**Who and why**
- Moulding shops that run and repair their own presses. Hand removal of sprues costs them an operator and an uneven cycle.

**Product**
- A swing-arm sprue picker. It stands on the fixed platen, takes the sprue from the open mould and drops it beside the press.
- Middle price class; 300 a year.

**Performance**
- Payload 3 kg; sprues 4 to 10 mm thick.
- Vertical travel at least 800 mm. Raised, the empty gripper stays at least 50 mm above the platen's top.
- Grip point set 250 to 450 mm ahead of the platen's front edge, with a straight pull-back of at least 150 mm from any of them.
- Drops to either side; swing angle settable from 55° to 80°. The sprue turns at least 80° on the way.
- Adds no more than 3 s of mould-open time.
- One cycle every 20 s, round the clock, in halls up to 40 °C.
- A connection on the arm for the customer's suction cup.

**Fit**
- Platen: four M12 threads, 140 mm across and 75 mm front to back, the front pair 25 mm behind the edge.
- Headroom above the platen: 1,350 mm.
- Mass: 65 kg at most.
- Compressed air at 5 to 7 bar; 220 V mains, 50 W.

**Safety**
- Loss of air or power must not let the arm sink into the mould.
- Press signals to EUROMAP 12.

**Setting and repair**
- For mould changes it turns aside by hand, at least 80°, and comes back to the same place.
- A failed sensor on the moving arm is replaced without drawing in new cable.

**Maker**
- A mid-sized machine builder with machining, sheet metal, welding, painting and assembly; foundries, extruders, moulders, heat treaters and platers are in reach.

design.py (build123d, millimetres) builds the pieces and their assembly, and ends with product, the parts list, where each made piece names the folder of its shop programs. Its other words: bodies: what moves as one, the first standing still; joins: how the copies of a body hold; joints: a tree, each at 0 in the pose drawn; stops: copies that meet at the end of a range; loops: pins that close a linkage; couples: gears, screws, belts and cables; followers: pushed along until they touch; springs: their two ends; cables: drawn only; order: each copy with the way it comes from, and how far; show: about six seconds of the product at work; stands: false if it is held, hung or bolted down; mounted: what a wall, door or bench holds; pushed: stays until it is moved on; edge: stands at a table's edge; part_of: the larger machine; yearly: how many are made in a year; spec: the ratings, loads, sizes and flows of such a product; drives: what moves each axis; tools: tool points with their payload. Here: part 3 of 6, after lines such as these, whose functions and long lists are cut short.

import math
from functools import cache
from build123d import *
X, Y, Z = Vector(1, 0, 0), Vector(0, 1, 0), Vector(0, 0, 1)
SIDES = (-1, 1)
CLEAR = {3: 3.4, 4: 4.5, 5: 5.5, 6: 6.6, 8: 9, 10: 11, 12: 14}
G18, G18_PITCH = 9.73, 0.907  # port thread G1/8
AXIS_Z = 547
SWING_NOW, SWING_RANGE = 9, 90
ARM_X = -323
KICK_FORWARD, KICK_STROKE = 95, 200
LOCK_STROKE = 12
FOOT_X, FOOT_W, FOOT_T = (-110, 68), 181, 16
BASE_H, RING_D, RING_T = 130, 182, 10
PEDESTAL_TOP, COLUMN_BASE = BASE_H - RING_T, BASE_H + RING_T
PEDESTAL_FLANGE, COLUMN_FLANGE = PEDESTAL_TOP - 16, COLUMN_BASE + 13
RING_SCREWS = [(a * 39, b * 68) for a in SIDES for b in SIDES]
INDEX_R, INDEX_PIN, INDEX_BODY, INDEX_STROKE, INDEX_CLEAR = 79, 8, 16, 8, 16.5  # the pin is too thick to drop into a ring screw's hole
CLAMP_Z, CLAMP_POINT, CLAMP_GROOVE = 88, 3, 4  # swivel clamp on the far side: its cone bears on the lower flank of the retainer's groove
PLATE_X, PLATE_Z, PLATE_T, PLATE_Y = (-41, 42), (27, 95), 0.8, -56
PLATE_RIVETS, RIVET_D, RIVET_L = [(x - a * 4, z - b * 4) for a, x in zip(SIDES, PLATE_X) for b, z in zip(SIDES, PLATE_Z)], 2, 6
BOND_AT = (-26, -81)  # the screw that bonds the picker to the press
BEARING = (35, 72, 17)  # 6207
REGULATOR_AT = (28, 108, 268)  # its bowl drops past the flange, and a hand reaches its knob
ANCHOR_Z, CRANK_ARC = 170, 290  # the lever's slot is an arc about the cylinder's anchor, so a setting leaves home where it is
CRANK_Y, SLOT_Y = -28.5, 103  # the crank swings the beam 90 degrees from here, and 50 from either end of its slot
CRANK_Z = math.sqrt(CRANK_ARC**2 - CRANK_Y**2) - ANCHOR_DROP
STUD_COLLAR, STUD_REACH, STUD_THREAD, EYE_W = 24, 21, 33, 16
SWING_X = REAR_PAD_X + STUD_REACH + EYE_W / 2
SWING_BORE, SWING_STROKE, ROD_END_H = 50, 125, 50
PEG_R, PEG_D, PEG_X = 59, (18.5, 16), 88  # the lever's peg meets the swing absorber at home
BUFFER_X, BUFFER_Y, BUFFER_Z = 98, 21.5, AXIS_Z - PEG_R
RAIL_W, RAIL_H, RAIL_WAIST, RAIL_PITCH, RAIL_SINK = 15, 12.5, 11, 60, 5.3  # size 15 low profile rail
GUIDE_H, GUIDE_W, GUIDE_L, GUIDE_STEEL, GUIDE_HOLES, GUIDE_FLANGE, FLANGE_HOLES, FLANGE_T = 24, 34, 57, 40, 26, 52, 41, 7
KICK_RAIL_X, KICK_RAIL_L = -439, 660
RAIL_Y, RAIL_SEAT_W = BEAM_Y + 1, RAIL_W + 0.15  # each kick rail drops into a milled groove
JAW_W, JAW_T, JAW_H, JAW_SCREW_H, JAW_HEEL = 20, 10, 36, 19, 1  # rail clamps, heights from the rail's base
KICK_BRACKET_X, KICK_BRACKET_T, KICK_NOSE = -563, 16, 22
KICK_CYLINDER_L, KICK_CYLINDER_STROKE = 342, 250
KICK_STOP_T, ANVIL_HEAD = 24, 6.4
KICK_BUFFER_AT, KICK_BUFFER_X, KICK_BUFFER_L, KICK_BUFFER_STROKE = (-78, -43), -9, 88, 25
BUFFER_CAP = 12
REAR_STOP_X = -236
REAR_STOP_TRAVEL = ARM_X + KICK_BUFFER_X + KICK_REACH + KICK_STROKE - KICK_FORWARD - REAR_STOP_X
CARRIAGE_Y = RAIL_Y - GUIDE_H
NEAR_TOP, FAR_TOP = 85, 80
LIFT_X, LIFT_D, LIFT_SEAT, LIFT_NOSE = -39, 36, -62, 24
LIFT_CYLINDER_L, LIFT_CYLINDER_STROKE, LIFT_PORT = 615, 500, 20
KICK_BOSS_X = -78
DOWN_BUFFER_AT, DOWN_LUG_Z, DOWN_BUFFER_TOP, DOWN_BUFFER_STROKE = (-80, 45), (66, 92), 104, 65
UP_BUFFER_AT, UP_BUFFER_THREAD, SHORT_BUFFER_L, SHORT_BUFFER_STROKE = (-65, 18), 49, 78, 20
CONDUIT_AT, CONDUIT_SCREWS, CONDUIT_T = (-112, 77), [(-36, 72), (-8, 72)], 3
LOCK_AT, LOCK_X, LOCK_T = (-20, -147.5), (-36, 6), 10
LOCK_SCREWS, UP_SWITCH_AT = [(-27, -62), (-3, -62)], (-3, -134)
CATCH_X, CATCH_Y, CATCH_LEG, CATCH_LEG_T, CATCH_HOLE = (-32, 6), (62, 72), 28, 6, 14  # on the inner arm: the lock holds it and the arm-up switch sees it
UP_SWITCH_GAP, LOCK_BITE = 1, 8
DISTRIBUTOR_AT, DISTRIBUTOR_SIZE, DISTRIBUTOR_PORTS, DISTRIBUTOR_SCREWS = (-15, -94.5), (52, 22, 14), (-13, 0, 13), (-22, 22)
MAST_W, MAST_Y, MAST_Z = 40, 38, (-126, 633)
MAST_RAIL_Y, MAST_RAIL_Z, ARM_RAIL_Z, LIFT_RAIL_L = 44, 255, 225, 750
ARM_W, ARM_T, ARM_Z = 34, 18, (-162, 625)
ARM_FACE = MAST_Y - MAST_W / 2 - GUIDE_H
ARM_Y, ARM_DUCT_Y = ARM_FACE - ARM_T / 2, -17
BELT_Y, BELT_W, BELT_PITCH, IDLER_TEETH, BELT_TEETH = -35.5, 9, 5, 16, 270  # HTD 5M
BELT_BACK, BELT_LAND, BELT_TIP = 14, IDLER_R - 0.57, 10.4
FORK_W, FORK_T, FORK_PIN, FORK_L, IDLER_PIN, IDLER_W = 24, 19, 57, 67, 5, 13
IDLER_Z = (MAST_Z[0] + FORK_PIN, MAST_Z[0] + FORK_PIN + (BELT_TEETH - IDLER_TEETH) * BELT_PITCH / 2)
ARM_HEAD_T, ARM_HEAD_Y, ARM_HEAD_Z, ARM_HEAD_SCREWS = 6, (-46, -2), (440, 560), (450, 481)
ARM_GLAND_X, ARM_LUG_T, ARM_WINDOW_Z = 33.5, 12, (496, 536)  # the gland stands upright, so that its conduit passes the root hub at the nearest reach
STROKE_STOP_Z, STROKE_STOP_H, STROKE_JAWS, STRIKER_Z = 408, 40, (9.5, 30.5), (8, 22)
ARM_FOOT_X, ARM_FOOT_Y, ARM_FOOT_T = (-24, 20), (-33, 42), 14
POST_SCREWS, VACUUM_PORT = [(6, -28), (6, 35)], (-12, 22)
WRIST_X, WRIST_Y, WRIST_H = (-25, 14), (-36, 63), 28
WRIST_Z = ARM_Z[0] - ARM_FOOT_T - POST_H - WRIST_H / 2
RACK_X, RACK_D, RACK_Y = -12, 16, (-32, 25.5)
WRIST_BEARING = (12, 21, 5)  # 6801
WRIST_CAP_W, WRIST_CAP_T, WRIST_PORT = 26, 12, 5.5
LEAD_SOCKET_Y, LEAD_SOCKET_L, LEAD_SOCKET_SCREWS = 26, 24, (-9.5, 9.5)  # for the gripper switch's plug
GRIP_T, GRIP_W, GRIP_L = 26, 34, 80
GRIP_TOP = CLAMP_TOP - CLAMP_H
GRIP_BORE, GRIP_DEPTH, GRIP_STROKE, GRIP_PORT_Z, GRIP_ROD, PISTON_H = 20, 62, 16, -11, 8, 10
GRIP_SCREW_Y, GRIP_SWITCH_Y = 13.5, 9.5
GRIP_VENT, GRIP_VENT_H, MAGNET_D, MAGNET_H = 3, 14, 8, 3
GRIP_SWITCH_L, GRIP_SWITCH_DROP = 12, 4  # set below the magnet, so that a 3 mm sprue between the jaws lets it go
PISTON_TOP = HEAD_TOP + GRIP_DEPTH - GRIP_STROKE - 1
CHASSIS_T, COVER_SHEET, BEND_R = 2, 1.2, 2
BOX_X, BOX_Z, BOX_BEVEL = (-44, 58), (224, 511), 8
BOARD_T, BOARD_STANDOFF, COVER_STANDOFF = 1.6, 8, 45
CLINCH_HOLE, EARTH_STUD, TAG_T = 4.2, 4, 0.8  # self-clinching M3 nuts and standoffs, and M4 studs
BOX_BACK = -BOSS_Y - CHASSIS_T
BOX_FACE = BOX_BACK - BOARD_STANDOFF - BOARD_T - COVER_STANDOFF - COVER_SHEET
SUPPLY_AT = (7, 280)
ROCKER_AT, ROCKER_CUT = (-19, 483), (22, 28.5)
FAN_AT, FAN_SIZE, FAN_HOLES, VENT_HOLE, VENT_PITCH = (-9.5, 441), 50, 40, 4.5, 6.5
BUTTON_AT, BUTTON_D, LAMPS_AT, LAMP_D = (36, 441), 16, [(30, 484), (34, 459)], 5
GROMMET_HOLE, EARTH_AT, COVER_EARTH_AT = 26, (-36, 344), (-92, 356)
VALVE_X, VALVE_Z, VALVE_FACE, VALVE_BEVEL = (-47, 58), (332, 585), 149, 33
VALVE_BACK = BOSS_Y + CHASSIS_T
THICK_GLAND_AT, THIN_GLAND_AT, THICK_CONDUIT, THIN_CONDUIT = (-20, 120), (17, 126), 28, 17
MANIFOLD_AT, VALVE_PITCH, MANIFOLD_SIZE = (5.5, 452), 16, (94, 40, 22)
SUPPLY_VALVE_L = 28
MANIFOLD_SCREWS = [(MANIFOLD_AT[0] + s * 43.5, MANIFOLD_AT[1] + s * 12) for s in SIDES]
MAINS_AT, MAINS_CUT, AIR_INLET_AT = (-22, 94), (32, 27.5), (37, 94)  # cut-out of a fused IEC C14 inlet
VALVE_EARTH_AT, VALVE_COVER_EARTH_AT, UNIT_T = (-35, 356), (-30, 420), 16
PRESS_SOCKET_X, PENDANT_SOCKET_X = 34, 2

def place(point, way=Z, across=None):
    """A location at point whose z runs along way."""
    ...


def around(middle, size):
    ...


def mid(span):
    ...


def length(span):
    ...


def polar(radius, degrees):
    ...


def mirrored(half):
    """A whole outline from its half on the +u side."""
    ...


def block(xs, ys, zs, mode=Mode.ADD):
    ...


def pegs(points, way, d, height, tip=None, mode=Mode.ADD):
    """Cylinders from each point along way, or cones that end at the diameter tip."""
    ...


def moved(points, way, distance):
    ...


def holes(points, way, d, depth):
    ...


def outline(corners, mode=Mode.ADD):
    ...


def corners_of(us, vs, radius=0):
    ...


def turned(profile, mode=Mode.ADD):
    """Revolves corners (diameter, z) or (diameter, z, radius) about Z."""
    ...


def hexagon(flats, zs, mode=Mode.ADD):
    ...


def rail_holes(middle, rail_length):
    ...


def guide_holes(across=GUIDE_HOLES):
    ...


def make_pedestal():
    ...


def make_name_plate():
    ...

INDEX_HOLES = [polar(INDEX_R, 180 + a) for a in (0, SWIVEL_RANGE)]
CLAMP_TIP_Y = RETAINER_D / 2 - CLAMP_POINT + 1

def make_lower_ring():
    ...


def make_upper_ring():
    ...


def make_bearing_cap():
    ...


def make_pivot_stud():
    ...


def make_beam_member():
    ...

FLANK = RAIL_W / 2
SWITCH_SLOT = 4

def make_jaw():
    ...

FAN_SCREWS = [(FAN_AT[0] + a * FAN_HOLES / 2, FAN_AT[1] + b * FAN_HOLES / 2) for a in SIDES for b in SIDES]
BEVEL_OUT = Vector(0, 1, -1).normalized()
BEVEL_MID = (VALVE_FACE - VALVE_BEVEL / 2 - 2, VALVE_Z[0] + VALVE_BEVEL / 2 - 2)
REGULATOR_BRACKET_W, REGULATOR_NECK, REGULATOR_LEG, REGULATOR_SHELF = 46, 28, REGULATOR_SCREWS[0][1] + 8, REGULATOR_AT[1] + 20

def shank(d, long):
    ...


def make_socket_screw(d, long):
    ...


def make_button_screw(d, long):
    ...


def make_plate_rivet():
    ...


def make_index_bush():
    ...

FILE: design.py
def make_clip():
    with BuildPart() as clip:  # DIN 6799 9
        turned([(9, 0), (18.5, 0), (18.5, 1.1), (9, 1.1)])
        block((0, 10), around(0, 7.7), (0, 1.1), Mode.SUBTRACT)
    return clip.part


def make_key(key):
    with BuildPart() as part:  # DIN 6885 A
        with BuildSketch():
            SlotOverall(key[2], key[0])
        extrude(amount=key[1])
    return part.part


def make_locknut():
    with BuildPart() as nut:  # KM7, M35 x 1.5
        turned([(BEARING[0], 0), (44, 0), (52, 2), (52, 8), (BEARING[0], 8)])
        with PolarLocations(26, 4):
            Box(4, 5, 20, mode=Mode.SUBTRACT)
    return nut.part


def make_swing_bearing_outer():
    bore, outside, width = BEARING
    with BuildPart() as ring:  # 6207-2RS, with its seals
        turned([(47.2, 0.6), (61, 0.6), (61, 0), (outside, 0, 1), (outside, width, 1), (61, width), (61, width - 0.6), (47.2, width - 0.6), (47.2, width / 2 + 3), (43.2, width / 2 + 3), (43.2, width / 2 - 3), (47.2, width / 2 - 3)])
    return ring.part


def make_swing_bearing_inner():
    bore, _, width = BEARING
    with BuildPart() as ring:
        turned([(bore, 0, 1), (47, 0), (47, width / 2 - 3.05), (43.1, width / 2 - 3.05), (43.1, width / 2 + 3.05), (47, width / 2 + 3.05), (47, width), (bore, width, 1)])
    return ring.part


def make_wrist_bearing_outer():
    _, outside, width = WRIST_BEARING
    with BuildPart() as ring:  # 6801, with its shields
        turned([(15, 0.3), (18.4, 0.3), (18.4, 0), (outside, 0), (outside, width), (18.4, width), (18.4, width - 0.3), (15, width - 0.3)])
    return ring.part


def rail_section(play=0):
    half, waist = FLANK + play, RAIL_WAIST / 2 + play
    return mirrored([(half, -play), (half, 5 + play), (waist, 5.6 + play), (waist, 8.4 - play), (half, 9 - play), (half, RAIL_H - 0.7 + play), (half - 0.7, RAIL_H + play)])


@cache
def make_rail(long):
    with BuildPart() as rail:
        with BuildSketch(Plane.YZ):
            outline(rail_section())
        extrude(amount=long / 2, both=True)
        with Locations([(x, 0, RAIL_H) for x in rail_holes(0, long)]):
            CounterBoreHole(CLEAR[4] / 2, 3.75, RAIL_SINK)
    return rail.part


@cache
def make_guide_block(flanged):
    with BuildPart() as guide:
        block(around(0, GUIDE_STEEL), around(0, GUIDE_W - flanged), (4.5, GUIDE_H))
        block(around(0, GUIDE_L), around(0, GUIDE_W - 1.5), (4.5, GUIDE_H - 1))  # end caps and wipers
        if flanged:
            block(around(0, GUIDE_STEEL), around(0, GUIDE_FLANGE), (GUIDE_H - FLANGE_T, GUIDE_H))
            holes([(*p, GUIDE_H) for p in guide_holes(FLANGE_HOLES)], -Z, CLEAR[4], FLANGE_T)
        else:
            holes([(*p, GUIDE_H) for p in guide_holes()], -Z, 4, 6.5)
        with BuildSketch(Plane.YZ):
            outline(rail_section(0.05))
        extrude(amount=GUIDE_L, both=True, mode=Mode.SUBTRACT)
    return guide.part


def make_belt():
    span = length(IDLER_Z)
    with BuildPart() as belt:  # HTD 5M; its two ends butt in the middle of the arm's clamp; that seam and the teeth that lie in the idlers are left off
        with BuildSketch(Plane.XZ):
            with Locations((0, mid(IDLER_Z))):
                SlotCenterToCenter(span, 2 * BELT_BACK, rotation=90)
            teeth = [IDLER_Z[0] + k * BELT_PITCH for k in range(2, int(span / BELT_PITCH) - 1)]
            run = [(x, z + step) for z in teeth for x, step in ((BELT_LAND, -1.5), (BELT_TIP, -0.8), (BELT_TIP, 0.8), (BELT_LAND, 1.5))]
            outline(mirrored([(BELT_LAND, IDLER_Z[0] - BELT_LAND, BELT_LAND), *run, (BELT_LAND, IDLER_Z[1] + BELT_LAND, BELT_LAND)]), Mode.SUBTRACT)
        extrude(amount=BELT_W / 2, both=True)
    return belt.part


def make_idler():
    half = BELT_W / 2 + 0.4
    with BuildPart() as idler:  # HTD 5M, 16 teeth, on its own ball bearings
        turned([(10.1, -6), (27, -6), (27, -half), (2 * BELT_LAND, -half), (2 * BELT_LAND, half), (27, half), (27, 6), (10.1, 6), (10.1, 2), (8.1, 2), (8.1, -2), (10.1, -2)])
        with PolarLocations(BELT_LAND - 0.6, IDLER_TEETH, start_angle=19):
            Cylinder(1.55, 2 * half, mode=Mode.SUBTRACT)
    return idler.part


def make_idler_core():
    half = IDLER_W / 2
    with BuildPart() as core:
        turned([(5, -half), (10, -half), (10, -2.05), (8, -2.05), (8, 2.05), (10, 2.05), (10, half), (5, half)])
    return core.part


# ---------------------------------------------------------------- bought: air parts

# Round cylinders: bore, barrel, caps, front and rear cap length, body length, nose and its length, rod, stroke, port from each end, rod thread from and to
KICK_CYLINDER = dict(bore=25, barrel=27, caps=30, front=28, rear=32, long=KICK_CYLINDER_L, nose=KICK_NOSE, nose_l=24, rod=10, stroke=KICK_CYLINDER_STROKE, port=(12, 15), thread=(10, 28, 48))
LIFT_CYLINDER = dict(bore=32, barrel=LIFT_D - 0.2, caps=LIFT_D, front=36, rear=18, long=LIFT_CYLINDER_L, nose=LIFT_NOSE, nose_l=30, rod=12, stroke=LIFT_CYLINDER_STROKE, port=(LIFT_PORT, 10), thread=(10, 56, 92))
SWING_CYLINDER = dict(bore=SWING_BORE, barrel=52.5, caps=54, front=22, rear=16, long=212, nose=0, nose_l=0, rod=16, stroke=SWING_STROKE + 0.2, port=(11, 8), thread=(12, 6, 33))
SWING_SHOULDER = CRANK_ARC - ROD_END_H - 12  # from the rear eye
PORT_DEPTH = 6


def make_barrel(c):
    with BuildPart() as barrel:
        turned([(c["bore"], c["rear"] - c["long"]), (c["barrel"], c["rear"] - c["long"]), (c["barrel"], -c["front"]), (c["bore"], -c["front"])])
    return barrel.part


def make_cylinder_caps(c):
    """The shoulder lies on z = 0, the rod points to +z and the ports to +y."""
    d, bush, end = c["caps"], c["rod"] + 0.1, -c["long"]
    nose = [(c["nose"], 0), (c["nose"], c["nose_l"] - 1), (c["nose"] - 2, c["nose_l"])] if c["nose"] else []
    with BuildPart() as caps:
        turned([(bush, -c["front"]), (d, -c["front"]), (d, 0, 1), *nose, (bush, c["nose_l"])])
        turned([(0, end), (d, end, 2), (d, end + c["rear"]), (0, end + c["rear"])])
        holes([(0, d / 2, z) for z in (-c["port"][0], end + c["port"][1])], -Y, G18, PORT_DEPTH)
        if not c["nose"]:
            for z in (-c["port"][0], end + c["port"][1]):  # the cushions' needle screws
                holes([(d / 2, 0, z)], -X, 7, 3)
                pegs([(d / 2 - 3, 0, z)], X, 5, 2.5)
                block((d / 2 - 1.5, d), around(0, 0.8), around(z, 5), Mode.SUBTRACT)
            with BuildSketch(Plane.YZ):
                outline([(13, end), (-13, end), (-13, -SWING_SHOULDER - 13, 13), (13, -SWING_SHOULDER - 13, 13)])
                with Locations((0, -SWING_SHOULDER)):
                    Circle(6, mode=Mode.SUBTRACT)
            extrude(amount=EYE_W / 2, both=True)
    return caps.part


def make_piston_rod(c):
    (d, start, tip), low, high = c["thread"], c["rear"] - c["long"], -c["front"] - c["stroke"]
    with BuildPart() as rod:  # drawn fully in
        turned([(0, low), (c["bore"] - 0.1, low), (c["bore"] - 0.1, high), (c["rod"], high), (c["rod"], start), *([(d, start)] if d < c["rod"] else []), (d, tip - 1), (d - 2, tip), (0, tip)])
    return rod.part


ROD_END_FEMALE_D = 12  # bore in the ball (H7)
ROD_END_FEMALE_TH = 12  # thread
ROD_END_FEMALE_B = 16  # ball width
ROD_END_FEMALE_C = 12  # eye width
ROD_END_FEMALE_HEAD = 30  # eye diameter
ROD_END_FEMALE_BALL = 22.23  # ball diameter
ROD_END_FEMALE_H = 50  # ball's centre to the end of the shank
ROD_END_FEMALE_TL = 22  # thread length
ROD_END_FEMALE_NECK = 17.5  # shank diameter
ROD_END_FEMALE_AF = 19  # hexagon across flats
ROD_END_FEMALE_HEX = 6.5  # hexagon length


def make_rod_end_female_body():
    with BuildPart() as body:
        with Locations(Location((0, 0, 0), (90, 0, 0))):
            Cylinder(ROD_END_FEMALE_HEAD / 2, ROD_END_FEMALE_C)
        fillet(body.edges().filter_by(GeomType.CIRCLE), ROD_END_FEMALE_C * 0.15)
        with Locations((0, 0, -ROD_END_FEMALE_H)):
            Cylinder(ROD_END_FEMALE_NECK / 2, ROD_END_FEMALE_H - ROD_END_FEMALE_BALL / 4 - ROD_END_FEMALE_HEAD / 4, align=(Align.CENTER, Align.CENTER, Align.MIN))
        with BuildSketch(Plane.XY.offset(-ROD_END_FEMALE_H)):
            RegularPolygon(ROD_END_FEMALE_AF / 2, 6, major_radius=False)
        extrude(amount=ROD_END_FEMALE_HEX)
        with Locations((0, 0, -ROD_END_FEMALE_H)):
            Cylinder(ROD_END_FEMALE_TH / 2, ROD_END_FEMALE_TL, align=(Align.CENTER, Align.CENTER, Align.MIN), mode=Mode.SUBTRACT)  # tapped
        with Locations(Location((0, ROD_END_FEMALE_C / 2, 0), (90, 0, 0)), Location((0, -ROD_END_FEMALE_C / 2, 0), (90, 0, 0))):
            Cylinder(ROD_END_FEMALE_BALL * 0.35 + ROD_END_FEMALE_HEAD * 0.15, ROD_END_FEMALE_C * 0.1, mode=Mode.SUBTRACT)  # the race lies a little below the eye's faces
        Sphere(ROD_END_FEMALE_BALL / 2 + 0.03, mode=Mode.SUBTRACT)
    return body.part


def make_rod_end_female_ball():
    with BuildPart() as ball:
        Sphere(ROD_END_FEMALE_BALL / 2)
        Box(ROD_END_FEMALE_BALL, ROD_END_FEMALE_B, ROD_END_FEMALE_BALL, mode=Mode.INTERSECT)
        with Locations(Location((0, 0, 0), (90, 0, 0))):
            Cylinder(ROD_END_FEMALE_D / 2, ROD_END_FEMALE_B, mode=Mode.SUBTRACT)
    return ball.part


FLOAT_L, FLOAT_THREAD = 30, 14


def make_floating_joint():
    with BuildPart() as joint:  # M10 x 1.25
        turned([*shank(10, 12), (16, 0), (16, 4), (24, 5), (24, 20), (17, 22), (17, FLOAT_L), (10, FLOAT_L), (10, FLOAT_L - FLOAT_THREAD - 2), (0, FLOAT_L - FLOAT_THREAD - 2)])
    return joint.part


THROTTLE_OUT = (20, 17)  # the tube's socket: across, and up from the seat


@cache
def make_throttle(thread, size):
    across, up = (size * v for v in THROTTLE_OUT)
    with BuildPart() as throttle:
        turned([(0, -5), (thread, -5), (thread, 0), (12 * size, 0), (12 * size, 10 * size), (14 * size, 10 * size), (14 * size, 24 * size, 2 * size), (0, 24 * size)])
        pegs([(0, 0, up)], X, 12 * size, across)
        holes([(across, 0, up)], -X, 6.1 if size == 1 else 4.1, 9 * size)
        holes([(0, 0, 24 * size)], -Z, 5 * size, 8 * size)
    return throttle.part


PILOT_OUT = 16
EXHAUST_D, EXHAUST_OUT, EXHAUST_ANGLE = 5, 13, 145  # the check throttle's exhaust button, clear of the carriage and the pilot tube


def make_check_throttle():
    with BuildPart() as throttle:  # it lets air out only while its pilot port has pressure or its button is pressed
        add(make_throttle(G18, 1))
        pegs([(0, 0, THROTTLE_OUT[1])], Y, 8, PILOT_OUT)
        pegs([(0, 0, THROTTLE_OUT[1])], Vector(polar(1, EXHAUST_ANGLE)), EXHAUST_D, EXHAUST_OUT)
        holes([(0, PILOT_OUT, THROTTLE_OUT[1])], -Y, 4.1, 7)
        holes([(0, 0, 24)], -Z, 5, 8)
    return throttle.part


@cache
def make_throttle_needle(size):
    with BuildPart() as needle:
        hexagon(10 * size, (24 * size, 29 * size))
        turned([(d * size, z * size) for d, z in ((0, 17), (5, 17), (5, 35), (10, 35), (10, 42), (8, 43), (0, 43))])
    return needle.part


@cache
def make_elbow(thread, d, tube, reach):
    with BuildPart() as elbow:
        turned([(0, -5), (thread, -5), (thread, 0), (d, 0), (d, 1.5 * d, d / 3), (0, 1.5 * d)])
        pegs([(0, 0, d)], X, d - 1, reach)
        holes([(reach, 0, d)], -X, tube + 0.1, reach / 2)
    return elbow.part


def absorber_sizes(d):
    """Rod and piston diameter, and the length of the rod's bush and of the piston."""
    return (4, 9, 4, 6) if d < 20 else (6, 14, 4, 6)


@cache
def make_absorber(d, long, stroke, ends=1):
    """Threaded all along; the rod leaves at z = 0 toward +z, and at the other end too if it has two."""
    rod, piston, bush, head = absorber_sizes(d)
    with BuildPart() as body:
        turned([(0, -long), (d - 2, -long), (d, 1 - long), (d, -1), (d - 2, 0), (0, 0)])
        for z, way in ((0, -Z), (-long, Z))[:ends]:
            holes([(0, 0, z)], way, rod + 0.1, bush)
            holes(moved([(0, 0, z)], way, bush), way, piston + 0.1, head + stroke)
    return body.part


@cache
def make_absorber_rod(d, stroke):
    rod, piston, bush, head = absorber_sizes(d)
    with BuildPart() as plunger:  # drawn fully out
        turned([(0, -bush - head), (piston, -bush - head), (piston, -bush), (rod, -bush), (rod, stroke), (0, stroke)])
    return plunger.part


def make_absorber_cap():
    with BuildPart() as cap:
        turned([(0, 0), (18, 0), (18, BUFFER_CAP, 3), (0, BUFFER_CAP)])
    return cap.part


LOCK_L, LOCK_REACH = 31, CARRIAGE_Y + LOCK_T - CATCH_Y[1] + LOCK_BITE


def make_lock_cylinder():
    with BuildPart() as body:  # the spring pushes the plunger out, air draws it back
        turned([(5.1, -LOCK_L), (23, -LOCK_L, 2), (23, 0), (16, 0), (16, 12), (10.1, 12), (10.1, -12), (16.1, -12), (16.1, -16 - LOCK_STROKE), (5.1, -16 - LOCK_STROKE)])
        holes([(0, 11.5, -6)], -Y, 5, 5.5)
    return body.part


def make_lock_plunger():
    with BuildPart() as plunger:  # with the air off and the check throttle vented, a pull on its knob lets the arm down
        turned([(0, -LOCK_L - 10), (20, -LOCK_L - 10, 2), (20, -LOCK_L - 5), (10, -LOCK_L - 4), (10, -LOCK_L - 0.5), (5, -LOCK_L - 0.5), (5, -16), (16, -16), (16, -12), (10, -12), (10, LOCK_REACH - 1), (8, LOCK_REACH), (0, LOCK_REACH)])
    return plunger.part


def make_regulator():
    with BuildPart() as body:  # AW20 with 1/4 inch ports; the top of its body lies on z = 0
        with BuildSketch():
            RectangleRounded(40, 40, 4)
        extrude(amount=-46)
        turned([(0, 0), (REGULATOR_NECK, 0), (REGULATOR_NECK, 12), (25, 12), (25, 17), (27, 17), (26, 40, 3), (0, 40)])
        with Locations((0, 0, 31)), PolarLocations(14, 12):  # the knob's flutes
            Cylinder(1.6, 20, mode=Mode.SUBTRACT)
        screws = [(a * 15.5, b * 15.5, 0) for a in SIDES for b in SIDES]  # the bonnet's screws, sunk in the corners
        holes(screws, -Z, 6, 2.5)
        pegs(moved(screws, -Z, 2.5), Z, 5, 2)
        block(around(0, 28), (20, 27), around(-24, 28))
        holes([(0, 27, -24)], -Y, 24, 1)
        for side in SIDES:
            holes([(side * 20, 0, -24)], X * -side, 13.16, 9)
    return body.part


def make_regulator_bowl():
    with BuildPart() as bowl:
        turned([(0, -122), (9, -122), (9, -110), (34, -106, 10), (36, -46), (30, -46), (29, -102), (0, -102)])
    return bowl.part

def make_gauge_dial():
    with BuildPart() as dial:  # 0 to 1 MPa
        pegs([(0, 26, -24)], Y, 24, 0.6)
        with BuildSketch(Plane.XZ.offset(-26.6)):
            with Locations((0, -24)), PolarLocations(9.5, 11, start_angle=-45, angular_range=297):
                Rectangle(3, 0.5)
        extrude(amount=0.2, mode=Mode.SUBTRACT)
        with BuildSketch(Plane.XZ.offset(-26.6)):  # the pointer
            with Locations((0, -24)):
                Circle(1.5)
                Rectangle(7.5, 0.8, align=(Align.MIN, Align.CENTER), rotation=117)
        extrude(amount=-0.3)
    return dial.part


def make_regulator_nut():
    with BuildPart() as nut:
        turned([(REGULATOR_NECK, 0), (36, 0), (36, 9, 1), (REGULATOR_NECK, 9)])
        with Locations((0, 0, 7)), PolarLocations(18.5, 12):
            Box(3, 4, 6, mode=Mode.SUBTRACT)
    return nut.part


VALVE_H, VALVE_PORT, VALVE_BRANCH = 26, 9, 20


def make_manifold():
    wide, long, thick = MANIFOLD_SIZE
    with BuildPart() as manifold:  # five stations
        block(around(0, wide), around(0, long), (0, thick))
        for side in SIDES:  # ears
            block((side * 2.5 * VALVE_PITCH, side * wide), around(0, long), (UNIT_T, thick), Mode.SUBTRACT)
        holes([(x - MANIFOLD_AT[0], MANIFOLD_AT[1] - z, 0) for x, z in MANIFOLD_SCREWS], Z, CLEAR[3], thick)
        pegs([(-20, -long / 2, thick / 2)], -Y, 9, 12)  # supply for the lock
        holes([(-20, -long / 2 - 12, thick / 2)], Y, 4.1, 8)
    return manifold.part


def make_supply_valve():
    start, thick = MANIFOLD_SIZE[1] / 2, MANIFOLD_SIZE[2]
    end = start + SUPPLY_VALVE_L
    with BuildPart() as valve:  # 3/2 with soft start and pressure switch, with the silencer and the supply fitting
        block(around(0, 5 * VALVE_PITCH), (start, end), (0, thick))
        pegs([(x, end, thick / 2) for x in (-24, 32)], Y, 14, 18)
        holes([(32, end + 18, thick / 2)], -Y, 8.1, 12)
        block(around(4, 22), (end, end + 12), around(thick / 2, 11))  # the coils' plug
    return valve.part


@cache
def make_valve(coils, tube):
    with BuildPart() as valve:  # 5/2, 15 wide
        block(around(0, 15), around(0, 50), (0, VALVE_H))
        for side in SIDES[:coils]:
            block(around(0, 14), (side * 25, side * 62), (2, VALVE_H + 2))
        outlets = [(0, s * VALVE_PORT, VALVE_H) for s in SIDES]
        pegs(outlets, Z, 12, 8)
        holes(moved(outlets, Z, 8), -Z, tube + 0.1, 7)
        branches = [(0, s * VALVE_BRANCH, VALVE_H) for s in SIDES]  # each outlet has a branch for 4 mm tube; the plugs in unused ones are left off
        pegs(branches, Z, 8, 8)
        holes(moved(branches, Z, 8), -Z, 4.1, 7)
    return valve.part


def make_small_unit(wide, ports):
    with BuildPart() as unit:  # pressure switch or ejector
        with BuildSketch():
            RectangleRounded(wide, 32, 2)
        extrude(amount=UNIT_T)
        pegs([(x, 0, UNIT_T) for x in ports], Z, 8, 8)
        holes([(x, 0, UNIT_T + 8) for x in ports], -Z, 4.1, 7)
        holes([(0, s * 12, 0) for s in SIDES], Z, CLEAR[3], UNIT_T)
    return unit.part


# ---------------------------------------------------------------- bought: knobs and electrics

INDEX_THREAD = COLUMN_FLANGE - BASE_H - 0.5


def make_index_body():
    with BuildPart() as body:
        hexagon(INDEX_BODY + 3, (0, 6))
        pegs([(0, 0, 0)], -Z, INDEX_BODY, INDEX_THREAD)
        turned([(0, -INDEX_THREAD), (INDEX_PIN, -INDEX_THREAD), (INDEX_PIN, -16), (INDEX_PIN + 2.1, -16), (INDEX_PIN + 2.1, -13 + INDEX_STROKE), (INDEX_PIN, -13 + INDEX_STROKE), (INDEX_PIN, 6), (0, 6)], Mode.SUBTRACT)
    return body.part


def make_index_pin():
    d, tip = INDEX_PIN - 0.04, -INDEX_THREAD - INDEX_STROKE
    with BuildPart() as pin:
        turned([(0, tip), (d - 0.6, tip), (d, tip + 0.3), (d, -16), (INDEX_PIN + 2, -16), (INDEX_PIN + 2, -13), (d, -13), (d, 6), (15, 6), (15, 17, 2), (26, 20, 1), (26, 28, 4), (0, 29)])
    return pin.part


def make_clamp_lever(d, stud, hub, point=0):
    end = [(0, -stud), (d - 2 * point, -stud), (d, point - stud), (d, 0)] if point else shank(d, stud)
    with BuildPart() as lever:  # ratchet lever, 63 long
        turned([*end, (13, 0), (13, hub - 20), (16, hub - 19), (16, hub, 4), (0, hub)])
        pegs([(0, 0, hub - 9)], Vector(*polar(1, 28)).rotate(Axis.X, 90), 9, 62, tip=6)
        with Locations((polar(64, 28)[0], 0, hub - 9 + polar(64, 28)[1])):
            Sphere(6.5)
    return lever.part


def make_star_knob():
    with BuildPart() as knob:  # DIN 6336, 32 with an M6 stud
        turned([*shank(6, 25), (12, 0), (13, 10), (32, 12), (32, 21, 3), (0, 21)])
        with Locations((0, 0, 16)), PolarLocations(18.5, 7):
            Cylinder(5, 12, mode=Mode.SUBTRACT)
    return knob.part


REED = (7, 8, 26)


def make_reed_switch():
    with BuildPart() as switch:  # it lies on the barrel at x = 0
        block((0, REED[0]), around(0, REED[1]), around(0, REED[2]))
    return switch.part


def band_face(barrel, over, offset):
    """Round a barrel and over what stands on it toward +x."""
    r, (high, wide) = barrel / 2 + offset, over
    corner = Vector(r + high, wide / 2 + offset)
    touch = polar(r, math.degrees(math.atan2(corner.Y, corner.X) + math.acos(r / corner.length)))
    ends = [touch, corner, (corner.X, -corner.Y), (touch[0], -touch[1])]
    return Face(Wire([Edge.make_three_point_arc(ends[-1], (-r, 0), touch), *[Edge.make_line(a, b) for a, b in zip(ends, ends[1:])]]))


@cache
def make_band(barrel, over, wide, thick):
    with BuildPart() as band:
        extrude(band_face(barrel, over, thick), wide / 2, both=True)
        extrude(band_face(barrel, over, 0), wide / 2, both=True, mode=Mode.SUBTRACT)
    return band.part


def make_grip_switch():
    with BuildPart() as switch:
        block((0, SWITCH_SLOT), around(0, SWITCH_SLOT), around(0, GRIP_SWITCH_L))
    return switch.part


def make_up_switch():
    with BuildPart() as switch:  # inductive, M8 x 1
        turned([(0, 0), (7, 0), (8, 0.5), (8, 38), (6, 40), (0, 40)])
    return switch.part


PLUG_THREAD, PLUG_L, LEAD_SOCKET_H, LEAD_SOCKET_T = 5, 26, 6, 4


def make_sensor_plug():
    with BuildPart() as plug:  # M8, three pins, keyed
        turned([(0, -PLUG_THREAD), (8, -PLUG_THREAD), (8, 0), (10, 0), (10, 7), (9, 7), (9, 18), (5.5, PLUG_L), (0, PLUG_L)])
    return plug.part


def make_distributor():
    long, wide, thick = DISTRIBUTOR_SIZE
    with BuildPart() as box:  # three M8 sockets on one moulded cable
        with BuildSketch():
            RectangleRounded(long, wide, 3)
        extrude(amount=thick)
        pegs([(0, -wide / 2, thick / 2)], -Y, 9, 8)
        holes([(x, 0, thick) for x in DISTRIBUTOR_PORTS], -Z, 8, PLUG_THREAD + 1)
        holes([(x, 0, 0) for x in DISTRIBUTOR_SCREWS], Z, CLEAR[3], thick)
    return box.part


def make_lead_socket():
    with BuildPart() as socket:  # M8 on a flange
        block(around(-4, 12), around(0, WRIST_H - 2), (0, LEAD_SOCKET_T))
        block(around(0, LEAD_SOCKET_L), around(0, 2 * LEAD_SOCKET_H), (0, 2 * LEAD_SOCKET_H))
        holes([(LEAD_SOCKET_L / 2, 0, LEAD_SOCKET_H)], -X, 8, PLUG_THREAD + 1)
        holes([(-4, y, 0) for y in LEAD_SOCKET_SCREWS], Z, CLEAR[3], LEAD_SOCKET_T)
    return socket.part


@cache
def make_loop_tie(bundle):
    with BuildPart() as tie:
        turned(corners_of((bundle, bundle + 2), around(0, 3)))
        block((bundle / 2 + 0.5, bundle / 2 + 5), around(0, 4.5), around(0, 4.5))
    return tie.part


GLAND_THREAD = 10


@cache
def make_conduit_gland(thread, conduit, height):
    with BuildPart() as gland:
        hexagon(thread + 4, (0, 6))
        turned([(0, -GLAND_THREAD), (thread, -GLAND_THREAD), (thread, 6), (conduit + 7, 6), (conduit + 7, height - 8), (conduit + 9, height - 7), (conduit + 9, height - 2), (conduit + 5, height), (0, height)])
        holes([(0, 0, height)], -Z, conduit + 0.5, height - 4)
        holes([(0, 0, height)], -Z, thread - 6, height + GLAND_THREAD)
    return gland.part


@cache
def make_grommet(hole):
    with BuildPart() as grommet:
        turned([(hole - 4, -1.5), (hole + 3, -1.5), (hole + 3, 0), (hole, 0), (hole, CHASSIS_T), (hole + 3, CHASSIS_T), (hole + 3, CHASSIS_T + 1.5), (hole - 4, CHASSIS_T + 1.5)])
    return grommet.part


SOCKET_DEPTH = 14


@cache
def make_socket(d):
    with BuildPart() as socket:  # keyed round panel socket
        turned([(0, -SOCKET_DEPTH), (d, -SOCKET_DEPTH), (d, 0), (d + 4, 0), (d + 4, 2), (d, 2), (d, 8), (d - 3, 8), (d - 3, 0), (0, 0)])
        block((d / 2 - 3, d / 2 - 1), around(0, 2), (0, 8))
    return socket.part


INLET_TABS, INLET_DEPTH = [(-7, 3), (7, 3), (0, 7)], 24  # live, neutral and earth


def make_mains_inlet():
    high, wide = MAINS_CUT
    with BuildPart() as inlet:  # IEC C14 with a drawer for a 5 x 20 fuse
        with BuildSketch():
            RectangleRounded(31, 36, 2)
        extrude(amount=3)
        with BuildSketch():
            RectangleRounded(wide - 0.4, high - 0.4, 2.3)
        extrude(amount=-INLET_DEPTH)
        with BuildSketch(Plane.XY.offset(3)):
            outline(mirrored([(12.3, -3.3), (12.3, 8.3), (7.3, 13.3)]))
        extrude(amount=-16.5, mode=Mode.SUBTRACT)
        for x, y in INLET_TABS:
            block(around(x, 2), around(y, 4), (-14, 1.5))
            block(around(x, 0.8), around(y, 6.3), around(-INLET_DEPTH, 16))
        with BuildSketch(Plane.XZ):  # snaps
            for side in SIDES:
                outline([(side * (wide / 2 + out), -CHASSIS_T - down) for out, down in ((-0.5, 0.1), (1, 0.1), (-0.5, 7))])
        extrude(amount=4, both=True)
        with BuildSketch(Plane.XY.offset(3)):  # the drawer's seam
            with Locations((0, -10.2)):
                Rectangle(24, 8)
                Rectangle(23, 7, mode=Mode.SUBTRACT)
        extrude(amount=-1.5, mode=Mode.SUBTRACT)
    return inlet.part


BOOT_Z, BOOT_WALL, BOOT_NECK = (-38, -10), 1.5, (-6, -30)
BOOT_GRIP = 0.8  # all round, so that its mouth is stretched over the inlet


def make_inlet_boot():
    high, wide = (size - 0.4 for size in MAINS_CUT)
    neck = [(BOOT_NECK[0], -high / 2, BOOT_NECK[1])]
    with BuildPart() as boot:  # it covers the tabs, which stay live when the rocker is off
        with BuildSketch(Plane.XY.offset(BOOT_Z[0])):
            RectangleRounded(wide + 2 * BOOT_WALL, high + 2 * BOOT_WALL, 2.3 + BOOT_WALL)
        extrude(amount=length(BOOT_Z))
        with BuildSketch(Plane.XY.offset(BOOT_Z[0] + BOOT_WALL)):
            RectangleRounded(wide, high, 2.3)
        extrude(amount=-INLET_DEPTH - BOOT_Z[0] - BOOT_WALL, mode=Mode.SUBTRACT)
        with BuildSketch(Plane.XY.offset(BOOT_Z[1])):
            RectangleRounded(wide - 2 * BOOT_GRIP, high - 2 * BOOT_GRIP, 2.3 - BOOT_GRIP)
        extrude(amount=-INLET_DEPTH - BOOT_Z[1], mode=Mode.SUBTRACT)
        pegs(neck, -Y, 12, 4)
        holes(neck, -Y, 9.5, 4)
    return boot.part


def make_standoff(long):
    with BuildPart() as standoff:  # M3, male and female
        hexagon(5.5, (0, long))
        pegs([(0, 0, 0)], -Z, 3, 5)
        holes([(0, 0, long)], -Z, 3, 6)
    return standoff.part


POWER_SUPPLY_ENCLOSED_L = 99  # length
POWER_SUPPLY_ENCLOSED_W = 82  # width
POWER_SUPPLY_ENCLOSED_H = 30  # height
POWER_SUPPLY_ENCLOSED_HOLES = [[-37.0, -31.0], [-37.0, 31.0], [37.0, -31.0], [37.0, 31.0]]  # threaded holes in the base, x and y
POWER_SUPPLY_ENCLOSED_THREAD = 3  # their thread
POWER_SUPPLY_ENCLOSED_SCREW_IN = 2  # how deep a screw may enter the base
POWER_SUPPLY_ENCLOSED_ENDS = 5  # screw terminals
POWER_SUPPLY_ENCLOSED_PITCH = 9.5  # terminals, centre to centre
POWER_SUPPLY_ENCLOSED_STEP = 17  # length of the terminals' end
POWER_SUPPLY_ENCLOSED_VENTS = [8, 8]  # ventilation holes along and across
POWER_SUPPLY_ENCLOSED_VENT_X = -8.5  # middle of the ventilation holes
POWER_SUPPLY_ENCLOSED_FAN = []  # fan diameter; none if it cools by itself


def make_power_supply_enclosed_supply():
    edge = POWER_SUPPLY_ENCLOSED_L / 2 - POWER_SUPPLY_ENCLOSED_STEP  # the cover ends here, the terminals begin
    side = -POWER_SUPPLY_ENCLOSED_W / 2 + 3 + POWER_SUPPLY_ENCLOSED_ENDS * POWER_SUPPLY_ENCLOSED_PITCH / 2  # middle of the terminals
    low = Align.CENTER, Align.CENTER, Align.MIN
    with BuildPart() as supply:
        with Locations((-POWER_SUPPLY_ENCLOSED_STEP / 2, 0, 0)):
            Box(POWER_SUPPLY_ENCLOSED_L - POWER_SUPPLY_ENCLOSED_STEP, POWER_SUPPLY_ENCLOSED_W, POWER_SUPPLY_ENCLOSED_H, align=low)
        Box(POWER_SUPPLY_ENCLOSED_L, POWER_SUPPLY_ENCLOSED_W, 1.5, align=low)
        with Locations((edge + POWER_SUPPLY_ENCLOSED_STEP / 2 - 1, side, 0)):
            Box(POWER_SUPPLY_ENCLOSED_STEP - 2, POWER_SUPPLY_ENCLOSED_ENDS * POWER_SUPPLY_ENCLOSED_PITCH + 1.5, POWER_SUPPLY_ENCLOSED_H - 13, align=low)
        with Locations(*[(edge + POWER_SUPPLY_ENCLOSED_STEP / 2 - 1, side + (k - POWER_SUPPLY_ENCLOSED_ENDS / 2) * POWER_SUPPLY_ENCLOSED_PITCH, 0) for k in range(POWER_SUPPLY_ENCLOSED_ENDS + 1)]):
            Box(POWER_SUPPLY_ENCLOSED_STEP - 2, 1.5, POWER_SUPPLY_ENCLOSED_H - 5, align=low)
        with Locations(*[(edge + POWER_SUPPLY_ENCLOSED_STEP / 2, side + (k + 0.5 - POWER_SUPPLY_ENCLOSED_ENDS / 2) * POWER_SUPPLY_ENCLOSED_PITCH, POWER_SUPPLY_ENCLOSED_H - 13) for k in range(POWER_SUPPLY_ENCLOSED_ENDS)]):
            Cylinder(POWER_SUPPLY_ENCLOSED_PITCH * 0.35, 2.5, align=low)  # terminal screws
        with Locations(*[(edge + POWER_SUPPLY_ENCLOSED_STEP / 2, side + (k + 0.5 - POWER_SUPPLY_ENCLOSED_ENDS / 2) * POWER_SUPPLY_ENCLOSED_PITCH, POWER_SUPPLY_ENCLOSED_H - 10.5) for k in range(POWER_SUPPLY_ENCLOSED_ENDS)]):
            Box(POWER_SUPPLY_ENCLOSED_PITCH * 0.6, 1, 1.6, mode=Mode.SUBTRACT)
        with Locations(Location((edge, POWER_SUPPLY_ENCLOSED_W / 2 - 5, POWER_SUPPLY_ENCLOSED_H / 2), (0, 90, 0))):
            Cylinder(2.5, 4, align=low)  # trims the output voltage
        with Locations((POWER_SUPPLY_ENCLOSED_VENT_X, 0, POWER_SUPPLY_ENCLOSED_H)):
            with GridLocations(8, 8, *POWER_SUPPLY_ENCLOSED_VENTS):
                Cylinder(2.5, 2, mode=Mode.SUBTRACT)
        for fan in POWER_SUPPLY_ENCLOSED_FAN:
            with BuildSketch(Plane.XY.offset(POWER_SUPPLY_ENCLOSED_H)):
                with Locations((-POWER_SUPPLY_ENCLOSED_L / 2 + fan / 2 + 8, 0)):
                    for r in (1, 0.78, 0.56):
                        Circle(r * fan / 2)
                        Circle(r * fan / 2 - 4, mode=Mode.SUBTRACT)
                    Rectangle(fan, 3, mode=Mode.SUBTRACT)
                    Rectangle(3, fan, mode=Mode.SUBTRACT)
            extrude(amount=-1, mode=Mode.SUBTRACT)
        with Locations(*[(x, y, 0) for x, y in POWER_SUPPLY_ENCLOSED_HOLES]):
            Cylinder(POWER_SUPPLY_ENCLOSED_THREAD / 2, POWER_SUPPLY_ENCLOSED_SCREW_IN, align=low, mode=Mode.SUBTRACT)
    return supply.part


def make_power_supply_enclosed_terminal_cover():
    edge = POWER_SUPPLY_ENCLOSED_L / 2 - POWER_SUPPLY_ENCLOSED_STEP
    with BuildPart() as cover:
        with Locations((edge + 0.3, -POWER_SUPPLY_ENCLOSED_W / 2 + 3 + POWER_SUPPLY_ENCLOSED_ENDS * POWER_SUPPLY_ENCLOSED_PITCH / 2, POWER_SUPPLY_ENCLOSED_H - 0.5)):
            Box(POWER_SUPPLY_ENCLOSED_STEP - 0.3, POWER_SUPPLY_ENCLOSED_ENDS * POWER_SUPPLY_ENCLOSED_PITCH + 1.5, 1.2, align=(Align.MIN, Align.CENTER, Align.MAX))
        with Locations((POWER_SUPPLY_ENCLOSED_L / 2, -POWER_SUPPLY_ENCLOSED_W / 2 + 3 + POWER_SUPPLY_ENCLOSED_ENDS * POWER_SUPPLY_ENCLOSED_PITCH / 2, POWER_SUPPLY_ENCLOSED_H - 0.5)):
            Box(1.2, POWER_SUPPLY_ENCLOSED_ENDS * POWER_SUPPLY_ENCLOSED_PITCH + 1.5, 7, align=(Align.MAX, Align.CENTER, Align.MAX))
    return cover.part


@cache
def make_earth_tag():
    with BuildPart() as tag:
        turned([(4.3, 0), (8, 0), (8, TAG_T), (4.3, TAG_T)])
        block((3, 8), around(0, 4), (0, TAG_T))
        pegs([(7, 0, 2)], X, 4, 9)
        holes([(16, 0, 2)], -X, 2.6, 8)
    return tag.part


def make_fan():
    with BuildPart() as fan:
        with BuildSketch():
            RectangleRounded(FAN_SIZE, FAN_SIZE, 4)
            Circle(FAN_SIZE / 2 - 1.5, mode=Mode.SUBTRACT)
            Circle(12)
            with PolarLocations(17, 7):
                Rectangle(15, 5, rotation=25)
        extrude(amount=10)
        holes([(x - FAN_AT[0], z - FAN_AT[1], 0) for x, z in FAN_SCREWS], Z, 3, 10)
    return fan.part


LIT_ROCKER_SWITCH_L = 31  # rim length, in front of the panel
LIT_ROCKER_SWITCH_W = 25  # rim width
LIT_ROCKER_SWITCH_RIM = 2.2  # rim thickness
LIT_ROCKER_SWITCH_CUT_L = 28.5  # cut-out length
LIT_ROCKER_SWITCH_CUT_W = 22  # cut-out width
LIT_ROCKER_SWITCH_PANEL_MIN = 0.8  # thinnest panel
LIT_ROCKER_SWITCH_PANEL_MAX = 3  # thickest panel
LIT_ROCKER_SWITCH_DEPTH = 17  # body depth behind the panel's front, without the tabs
LIT_ROCKER_SWITCH_TILT = 8  # tilt of the rocker to either side
LIT_ROCKER_SWITCH_TAB_W = 6.3  # width of the push-on tabs
LIT_ROCKER_SWITCH_TAB_L = 9  # length of the tabs
LIT_ROCKER_SWITCH_TABS = [[0, -5.5], [0, 5.5], [10, -5.5], [10, 5.5]]  # tabs' places, x and y


def make_lit_rocker_switch_housing():
    with BuildPart() as housing:
        with Locations((0, 0, LIT_ROCKER_SWITCH_RIM / 2)):
            Box(LIT_ROCKER_SWITCH_L, LIT_ROCKER_SWITCH_W, LIT_ROCKER_SWITCH_RIM)
        fillet(housing.edges().filter_by(Axis.Z), 1)
        chamfer(housing.faces().sort_by(Axis.Z)[-1].edges(), 0.5)
        with Locations((0, 0, -LIT_ROCKER_SWITCH_DEPTH / 2)):
            Box(LIT_ROCKER_SWITCH_CUT_L - 0.3, LIT_ROCKER_SWITCH_CUT_W - 0.3, LIT_ROCKER_SWITCH_DEPTH)
        with BuildSketch(Plane.XZ):  # snap wedges at both ends; their slopes take every panel thickness
            end = LIT_ROCKER_SWITCH_CUT_L / 2
            Polygon((end - 0.2, -LIT_ROCKER_SWITCH_PANEL_MIN), (end + 0.1, -LIT_ROCKER_SWITCH_PANEL_MIN), (end + 0.6, -LIT_ROCKER_SWITCH_PANEL_MAX), (end - 0.2, -LIT_ROCKER_SWITCH_DEPTH * 0.65), align=None)
            mirror(about=Plane.YZ)
        extrude(amount=LIT_ROCKER_SWITCH_CUT_W * 0.22, both=True)
        with Locations((0, 0, -2.5 - LIT_ROCKER_SWITCH_L / 10)):  # well for the rocker
            Box(LIT_ROCKER_SWITCH_CUT_L - 2.3, LIT_ROCKER_SWITCH_CUT_W - 1.7, LIT_ROCKER_SWITCH_L, align=(Align.CENTER, Align.CENTER, Align.MIN), mode=Mode.SUBTRACT)
        with Locations(Location((0, 0, LIT_ROCKER_SWITCH_RIM / 2), (90, 0, 0))):
            Cylinder(0.65, LIT_ROCKER_SWITCH_CUT_W - 0.8, mode=Mode.SUBTRACT)  # the rocker's pivots snap in here
        with Locations(*[(x, y, -LIT_ROCKER_SWITCH_DEPTH - LIT_ROCKER_SWITCH_TAB_L / 2) for x, y in LIT_ROCKER_SWITCH_TABS]):
            Box(0.8, LIT_ROCKER_SWITCH_TAB_W, LIT_ROCKER_SWITCH_TAB_L)
        with Locations(*[Location((x, y, -LIT_ROCKER_SWITCH_DEPTH - LIT_ROCKER_SWITCH_TAB_L * 0.6), (0, 90, 0)) for x, y in LIT_ROCKER_SWITCH_TABS]):
            Cylinder(LIT_ROCKER_SWITCH_TAB_W / 7, 2, mode=Mode.SUBTRACT)
    return housing.part


def make_lit_rocker_switch_rocker():
    r, slope = LIT_ROCKER_SWITCH_CUT_L / 2 - 1.3, math.tan(math.radians(LIT_ROCKER_SWITCH_TILT))
    top = LIT_ROCKER_SWITCH_RIM / 2 + 0.3  # height of the V's bottom above the pivot
    with BuildPart() as level:
        with BuildSketch(Plane.XZ):
            Circle(r)
            Polygon((0, top), (r, top + r * slope), (r, -2), (-r, -2), (-r, top + r * slope), align=None, mode=Mode.INTERSECT)
        extrude(amount=LIT_ROCKER_SWITCH_CUT_W / 2 - 1, both=True)
        with Locations(Location((0, 0, 0), (90, 0, 0))):
            Cylinder(0.6, LIT_ROCKER_SWITCH_CUT_W - 0.9)
        with BuildSketch(Plane(Location((0.55 * r, 0, top + 0.55 * r * slope), (0, -LIT_ROCKER_SWITCH_TILT, 0)))):
            Rectangle(r * 0.4, 0.6)  # I: on
        extrude(amount=-0.2, mode=Mode.SUBTRACT)
        with BuildSketch(Plane(Location((-0.55 * r, 0, top + 0.55 * r * slope), (0, LIT_ROCKER_SWITCH_TILT, 0)))):
            Circle(r * 0.2)  # O: off
            Circle(r * 0.2 - 0.5, mode=Mode.SUBTRACT)
        extrude(amount=-0.2, mode=Mode.SUBTRACT)
    with BuildPart() as rocker:  # drawn off, its O end pressed
        with Locations(Location((0, 0, LIT_ROCKER_SWITCH_RIM / 2), (0, -LIT_ROCKER_SWITCH_TILT, 0))):
            add(level.part)
    return rocker.part


def make_button_housing():
    with BuildPart() as housing:
        turned([(0, -22), (BUTTON_D, -22), (BUTTON_D, 0), (18, 0), (18, 4), (0, 4)])
    return housing.part


def make_button():
    with BuildPart() as button:
        turned([(0, 4), (15, 4), (15, 10, 2), (0, 10)])
    return button.part


def make_lamp():
    with BuildPart() as lamp:
        turned([(0, -14), (LAMP_D, -14), (LAMP_D, -5), (LAMP_D + 0.8, -COVER_SHEET), (LAMP_D, -COVER_SHEET), (LAMP_D, 0), (6.5, 0), (6.5, 1), (4, 2.5, 1), (0, 2.5)])
    return lamp.part


# ---------------------------------------------------------------- frames

WORLD = Location()
BEAM = Pos(0, 0, AXIS_Z) * Rot(-SWING_NOW, 0, 0)
ARM = BEAM * Pos(ARM_X, 0, 0)
WRIST = ARM * Pos(0, 0, WRIST_Z)


def on(frame, point):
    return (frame * Pos(Vector(point))).position


def toward(frame, way):
    return on(frame, way) - frame.position


def each(frame, points, way, piece, across=None):
    """A copy of the piece at each point of the frame, with its z along way."""
    return [frame * place(p, way, across) * piece for p in points]


def near_side(points, y):
    """Places on a face that looks along y, from their (x, z)."""
    return [(x, y, z) for x, z in points]


ANCHOR, CRANK = Vector(SWING_X, 0, ANCHOR_Z), on(BEAM, (SWING_X, CRANK_Y, CRANK_Z))
SWING_WAY = (CRANK - ANCHOR).normalized()
SWING_OUT = (CRANK - ANCHOR).length - CRANK_ARC
SWING_UNIT = place(ANCHOR + SWING_WAY * SWING_SHOULDER, SWING_WAY, X)
ROD_END = place(CRANK, SWING_WAY, X.cross(SWING_WAY))
KICK_UNIT = BEAM * place((KICK_BRACKET_X, 0, 0), X, Y)
KICK_OUT = ARM_X + KICK_BOSS_X - FLOAT_L + FLOAT_THREAD - KICK_BRACKET_X - KICK_CYLINDER["thread"][2]
LIFT_UNIT = ARM * place((LIFT_X, 0, LIFT_SEAT), -Z, -Y)
LOCK_UNIT = ARM * place((LOCK_AT[0], CARRIAGE_Y + LOCK_T, LOCK_AT[1]), -Y, X)
SWING_BUFFER = place((BUFFER_X, BUFFER_Y, BUFFER_Z), -Y, X)
SWING_BUFFER_OUT = BUFFER_Y - BUFFER_CAP - on(BEAM, (0, 0, -PEG_R)).Y - 8.85  # its cap lies on the peg
UP_BUFFER = ARM * place((*UP_BUFFER_AT, MAST_Z[0] + BUFFER_CAP), -Z)
DOWN_BUFFER = ARM * Pos(*DOWN_BUFFER_AT, DOWN_BUFFER_TOP)
KICK_BUFFERS = [ARM * place((KICK_BUFFER_X + s * KICK_BUFFER_L / 2, *KICK_BUFFER_AT), X * s) for s in SIDES]
WRIST_CAPS = [WRIST * Pos(RACK_X, y, 0) * Rot(0, 0, turn) for y, turn in zip(WRIST_Y, (180, 0))]
REGULATOR = Pos(REGULATOR_AT)
BOX_FRONT = place((0, BOX_FACE, 0), -Y, X)  # its x and y are the picker's x and z
ROCKER = BOX_FRONT * Pos(ROCKER_AT) * Rot(0, 0, 90)
EARTHS = [  # each stud's place on the inner face of its sheet, that sheet's thickness, and the turn of each tag
    (place((VALVE_EARTH_AT[0], VALVE_BACK, VALVE_EARTH_AT[1]), Y, X), CHASSIS_T, (-90, -45, 0)), (place((VALVE_COVER_EARTH_AT[0], VALVE_FACE - COVER_SHEET, VALVE_COVER_EARTH_AT[1]), -Y, -Z), COVER_SHEET, (0,)),
    (place((EARTH_AT[0], BOX_BACK, EARTH_AT[1]), -Y, X), CHASSIS_T, (0, 90)), (place((BOX_X[1] - COVER_SHEET, *COVER_EARTH_AT), -X, Z), COVER_SHEET, (0,))]
EARTH_TAGS = [stud * Pos(0, 0, k * TAG_T) * Rot(0, 0, turn) for stud, _, turns in EARTHS for k, turn in enumerate(turns)]
MAINS = place((*MAINS_AT, VALVE_Z[0]), -Z, -Y)
SUPPLY = place((SUPPLY_AT[0], BOX_BACK, SUPPLY_AT[1]), -Y, Z)


def port(unit, c, end, across):
    """The seat of a cylinder's front (0) or rear (1) throttle; across is the way its tube leaves."""
    return unit * place((0, c["caps"] / 2, (-c["port"][0], c["port"][1] - c["long"])[end]), Y, across)


THROTTLES = [port(SWING_UNIT, SWING_CYLINDER, 0, -Z), port(SWING_UNIT, SWING_CYLINDER, 1, Z), port(KICK_UNIT, KICK_CYLINDER, 0, X), port(KICK_UNIT, KICK_CYLINDER, 1, Z),
             port(LIFT_UNIT, LIFT_CYLINDER, 1, Z)]
CHECK_THROTTLE = port(LIFT_UNIT, LIFT_CYLINDER, 0, Z)
SMALL = 0.6
WRIST_THROTTLES = [cap * place((0, WRIST_PORT - 1, WRIST_H / 2), Z, X) for cap in WRIST_CAPS]
GRIP_ELBOW = ARM * place((0, GRIP_W / 2, GRIP_TOP + GRIP_PORT_Z), Y, -X)
VACUUM_ELBOW = ARM * place((*VACUUM_PORT, ARM_Z[0] - ARM_FOOT_T), -Z, X)
LOCK_ELBOW = LOCK_UNIT * place((0, 11.5, -6), Y, -X)
REGULATOR_ELBOWS = [REGULATOR * place((s * 20, 0, -24), X * s, Z * s) for s in SIDES]
KICK_JAWS = [BEAM * Pos(x, s * RAIL_Y, 0) * Rot(0, 0, -90 * s) for x, s in
             ((KICK_BRACKET_X + KICK_BRACKET_T / 2, -1), (KICK_BRACKET_X + KICK_BRACKET_T / 2, 1), (REAR_STOP_X + KICK_STOP_T / 2, -1))]
STROKE_JAW_PLACES = [ARM * place((-MAST_W / 2, MAST_RAIL_Y, STROKE_STOP_Z + z), Y, -X) for z in STROKE_JAWS]
JAW_SEAT = Pos(JAW_SCREW_H, 0, FLANK + JAW_T)
KICK_RAILS = [BEAM * place((KICK_RAIL_X, s * RAIL_Y, 0), Y * -s, X) for s in SIDES]
LIFT_RAILS = [ARM * place((-MAST_W / 2, MAST_RAIL_Y, MAST_RAIL_Z), -X, Z), ARM * place((0, ARM_FACE, ARM_RAIL_Z), Y, Z)]
FORKS = [ARM * Pos(0, BELT_Y, IDLER_Z[0] - FORK_PIN), ARM * Pos(0, BELT_Y, IDLER_Z[1] + FORK_PIN) * Rot(0, 180, 0)]
VALVE_PLACES = [place((MANIFOLD_AT[0] + (k - 2) * VALVE_PITCH, VALVE_BACK + MANIFOLD_SIZE[2], MANIFOLD_AT[1]), Y, X) for k in range(5)]
SOCKETS = [place((PRESS_SOCKET_X, *BEVEL_MID), BEVEL_OUT, X), place((PENDANT_SOCKET_X, *BEVEL_MID), BEVEL_OUT, X)]
THICK_GLANDS = [Pos(*THICK_GLAND_AT, VALVE_Z[1]), ARM * Pos(*CONDUIT_AT, FAR_TOP + CONDUIT_T)]
THIN_GLANDS = [Pos(*THIN_GLAND_AT, VALVE_Z[1]), ARM * place((ARM_GLAND_X, ARM_DUCT_Y, ARM_HEAD_Z[1]), Z, Y)]
THICK_GLAND_H, THIN_GLAND_H, ARM_GLAND_H = 30, 44, 20
KICK_NOW = KICK_STROKE - REAR_STOP_TRAVEL  # the kick's stroke as the rear stop is set
KICK_PISTON_Z = mid((KICK_CYLINDER["rear"] - KICK_CYLINDER_L, -KICK_CYLINDER["front"] - KICK_CYLINDER_STROKE)) + KICK_OUT - KICK_FORWARD  # at the forward stop
SWITCHES = [*[SWING_UNIT * Rot(0, 0, -40) * Pos(SWING_CYLINDER["barrel"] / 2, 0, z) for z in (-172, SWING_STROKE - 172)],
            *[KICK_UNIT * Rot(0, 0, 20) * Pos(KICK_CYLINDER["barrel"] / 2, 0, KICK_PISTON_Z + z) for z in (KICK_NOW, 0)]]  # the kick's rear switch is moved with the rear stop
KICK_TIE_Z = -83
GRIP_SWITCH = ARM * Pos(GRIP_T / 2 - SWITCH_SLOT, GRIP_SWITCH_Y, PISTON_TOP - MAGNET_H / 2 - GRIP_SWITCH_DROP)
UP_SWITCH = ARM * place((UP_SWITCH_AT[0], CATCH_Y[1] + UP_SWITCH_GAP, UP_SWITCH_AT[1]), Y)
DISTRIBUTOR = ARM * place((DISTRIBUTOR_AT[0], CARRIAGE_Y + LOCK_T, DISTRIBUTOR_AT[1]), Y, Z)
LEAD_SOCKET = WRIST * place((WRIST_X[1], LEAD_SOCKET_Y, 0), X, Y)
SENSOR_PLUGS = [*[DISTRIBUTOR * Pos(x, 0, DISTRIBUTOR_SIZE[2]) for x in DISTRIBUTOR_PORTS], LEAD_SOCKET * place((LEAD_SOCKET_L / 2, 0, LEAD_SOCKET_H), X)]
MANIFOLD = place((MANIFOLD_AT[0], VALVE_BACK, MANIFOLD_AT[1]), Y, X)
BOARD_Y = BOX_BACK - BOARD_STANDOFF
LOOP_TIE = ARM * place((-207.5, 44, -66), (2, 1, -6.5), (-6.5, 0, -2))  # it bundles the tubes and leads under the beam
WRIST_TIE = ARM * place((-21, 88, -226), (1, 1, 3), (-3, 0, 1))

if __name__ == "__main__":
    screw, button = make_socket_screw, make_button_screw
    stud, member, finger = make_pivot_stud(), make_beam_member(), make_jaw()
    cap, buffer_cap, clip = make_bearing_cap(), make_absorber_cap(), make_clip()
    half_wrist, rail_screws = WRIST_H / 2, [(x, 0, RAIL_H - RAIL_SINK) for x in rail_holes(0, LIFT_RAIL_L)]
    assembly = Compound(children=[
        WORLD * make_pedestal(),  # Pedestal-1
        place((0, PLATE_Y, 0), -Y, X) * make_name_plate(),  # Name plate-1
        *each(WORLD, near_side(PLATE_RIVETS, PLATE_Y - PLATE_T), -Y, make_plate_rivet()),  # Plate rivet
        Pos(*BOND_AT, FOOT_T) * screw(8, 12),  # Bonding screw-1
        Pos(0, 0, PEDESTAL_TOP) * make_lower_ring(),  # Lower ring-1
        *each(WORLD, [(*p, PEDESTAL_TOP) for p in INDEX_HOLES], Z, make_index_bush()),  # Index bush
        *each(WORLD, [(*p, PEDESTAL_FLANGE) for p in RING_SCREWS], -Z, screw(8, 25)),  # Lower ring screw
        place((0, CLAMP_TIP_Y + 25, CLAMP_Z), Y, X) * make_clamp_lever(8, 25, 26, CLAMP_POINT),  # Swivel lever-1

        Pos(0, 0, BASE_H) * make_upper_ring(),  # Upper ring-1
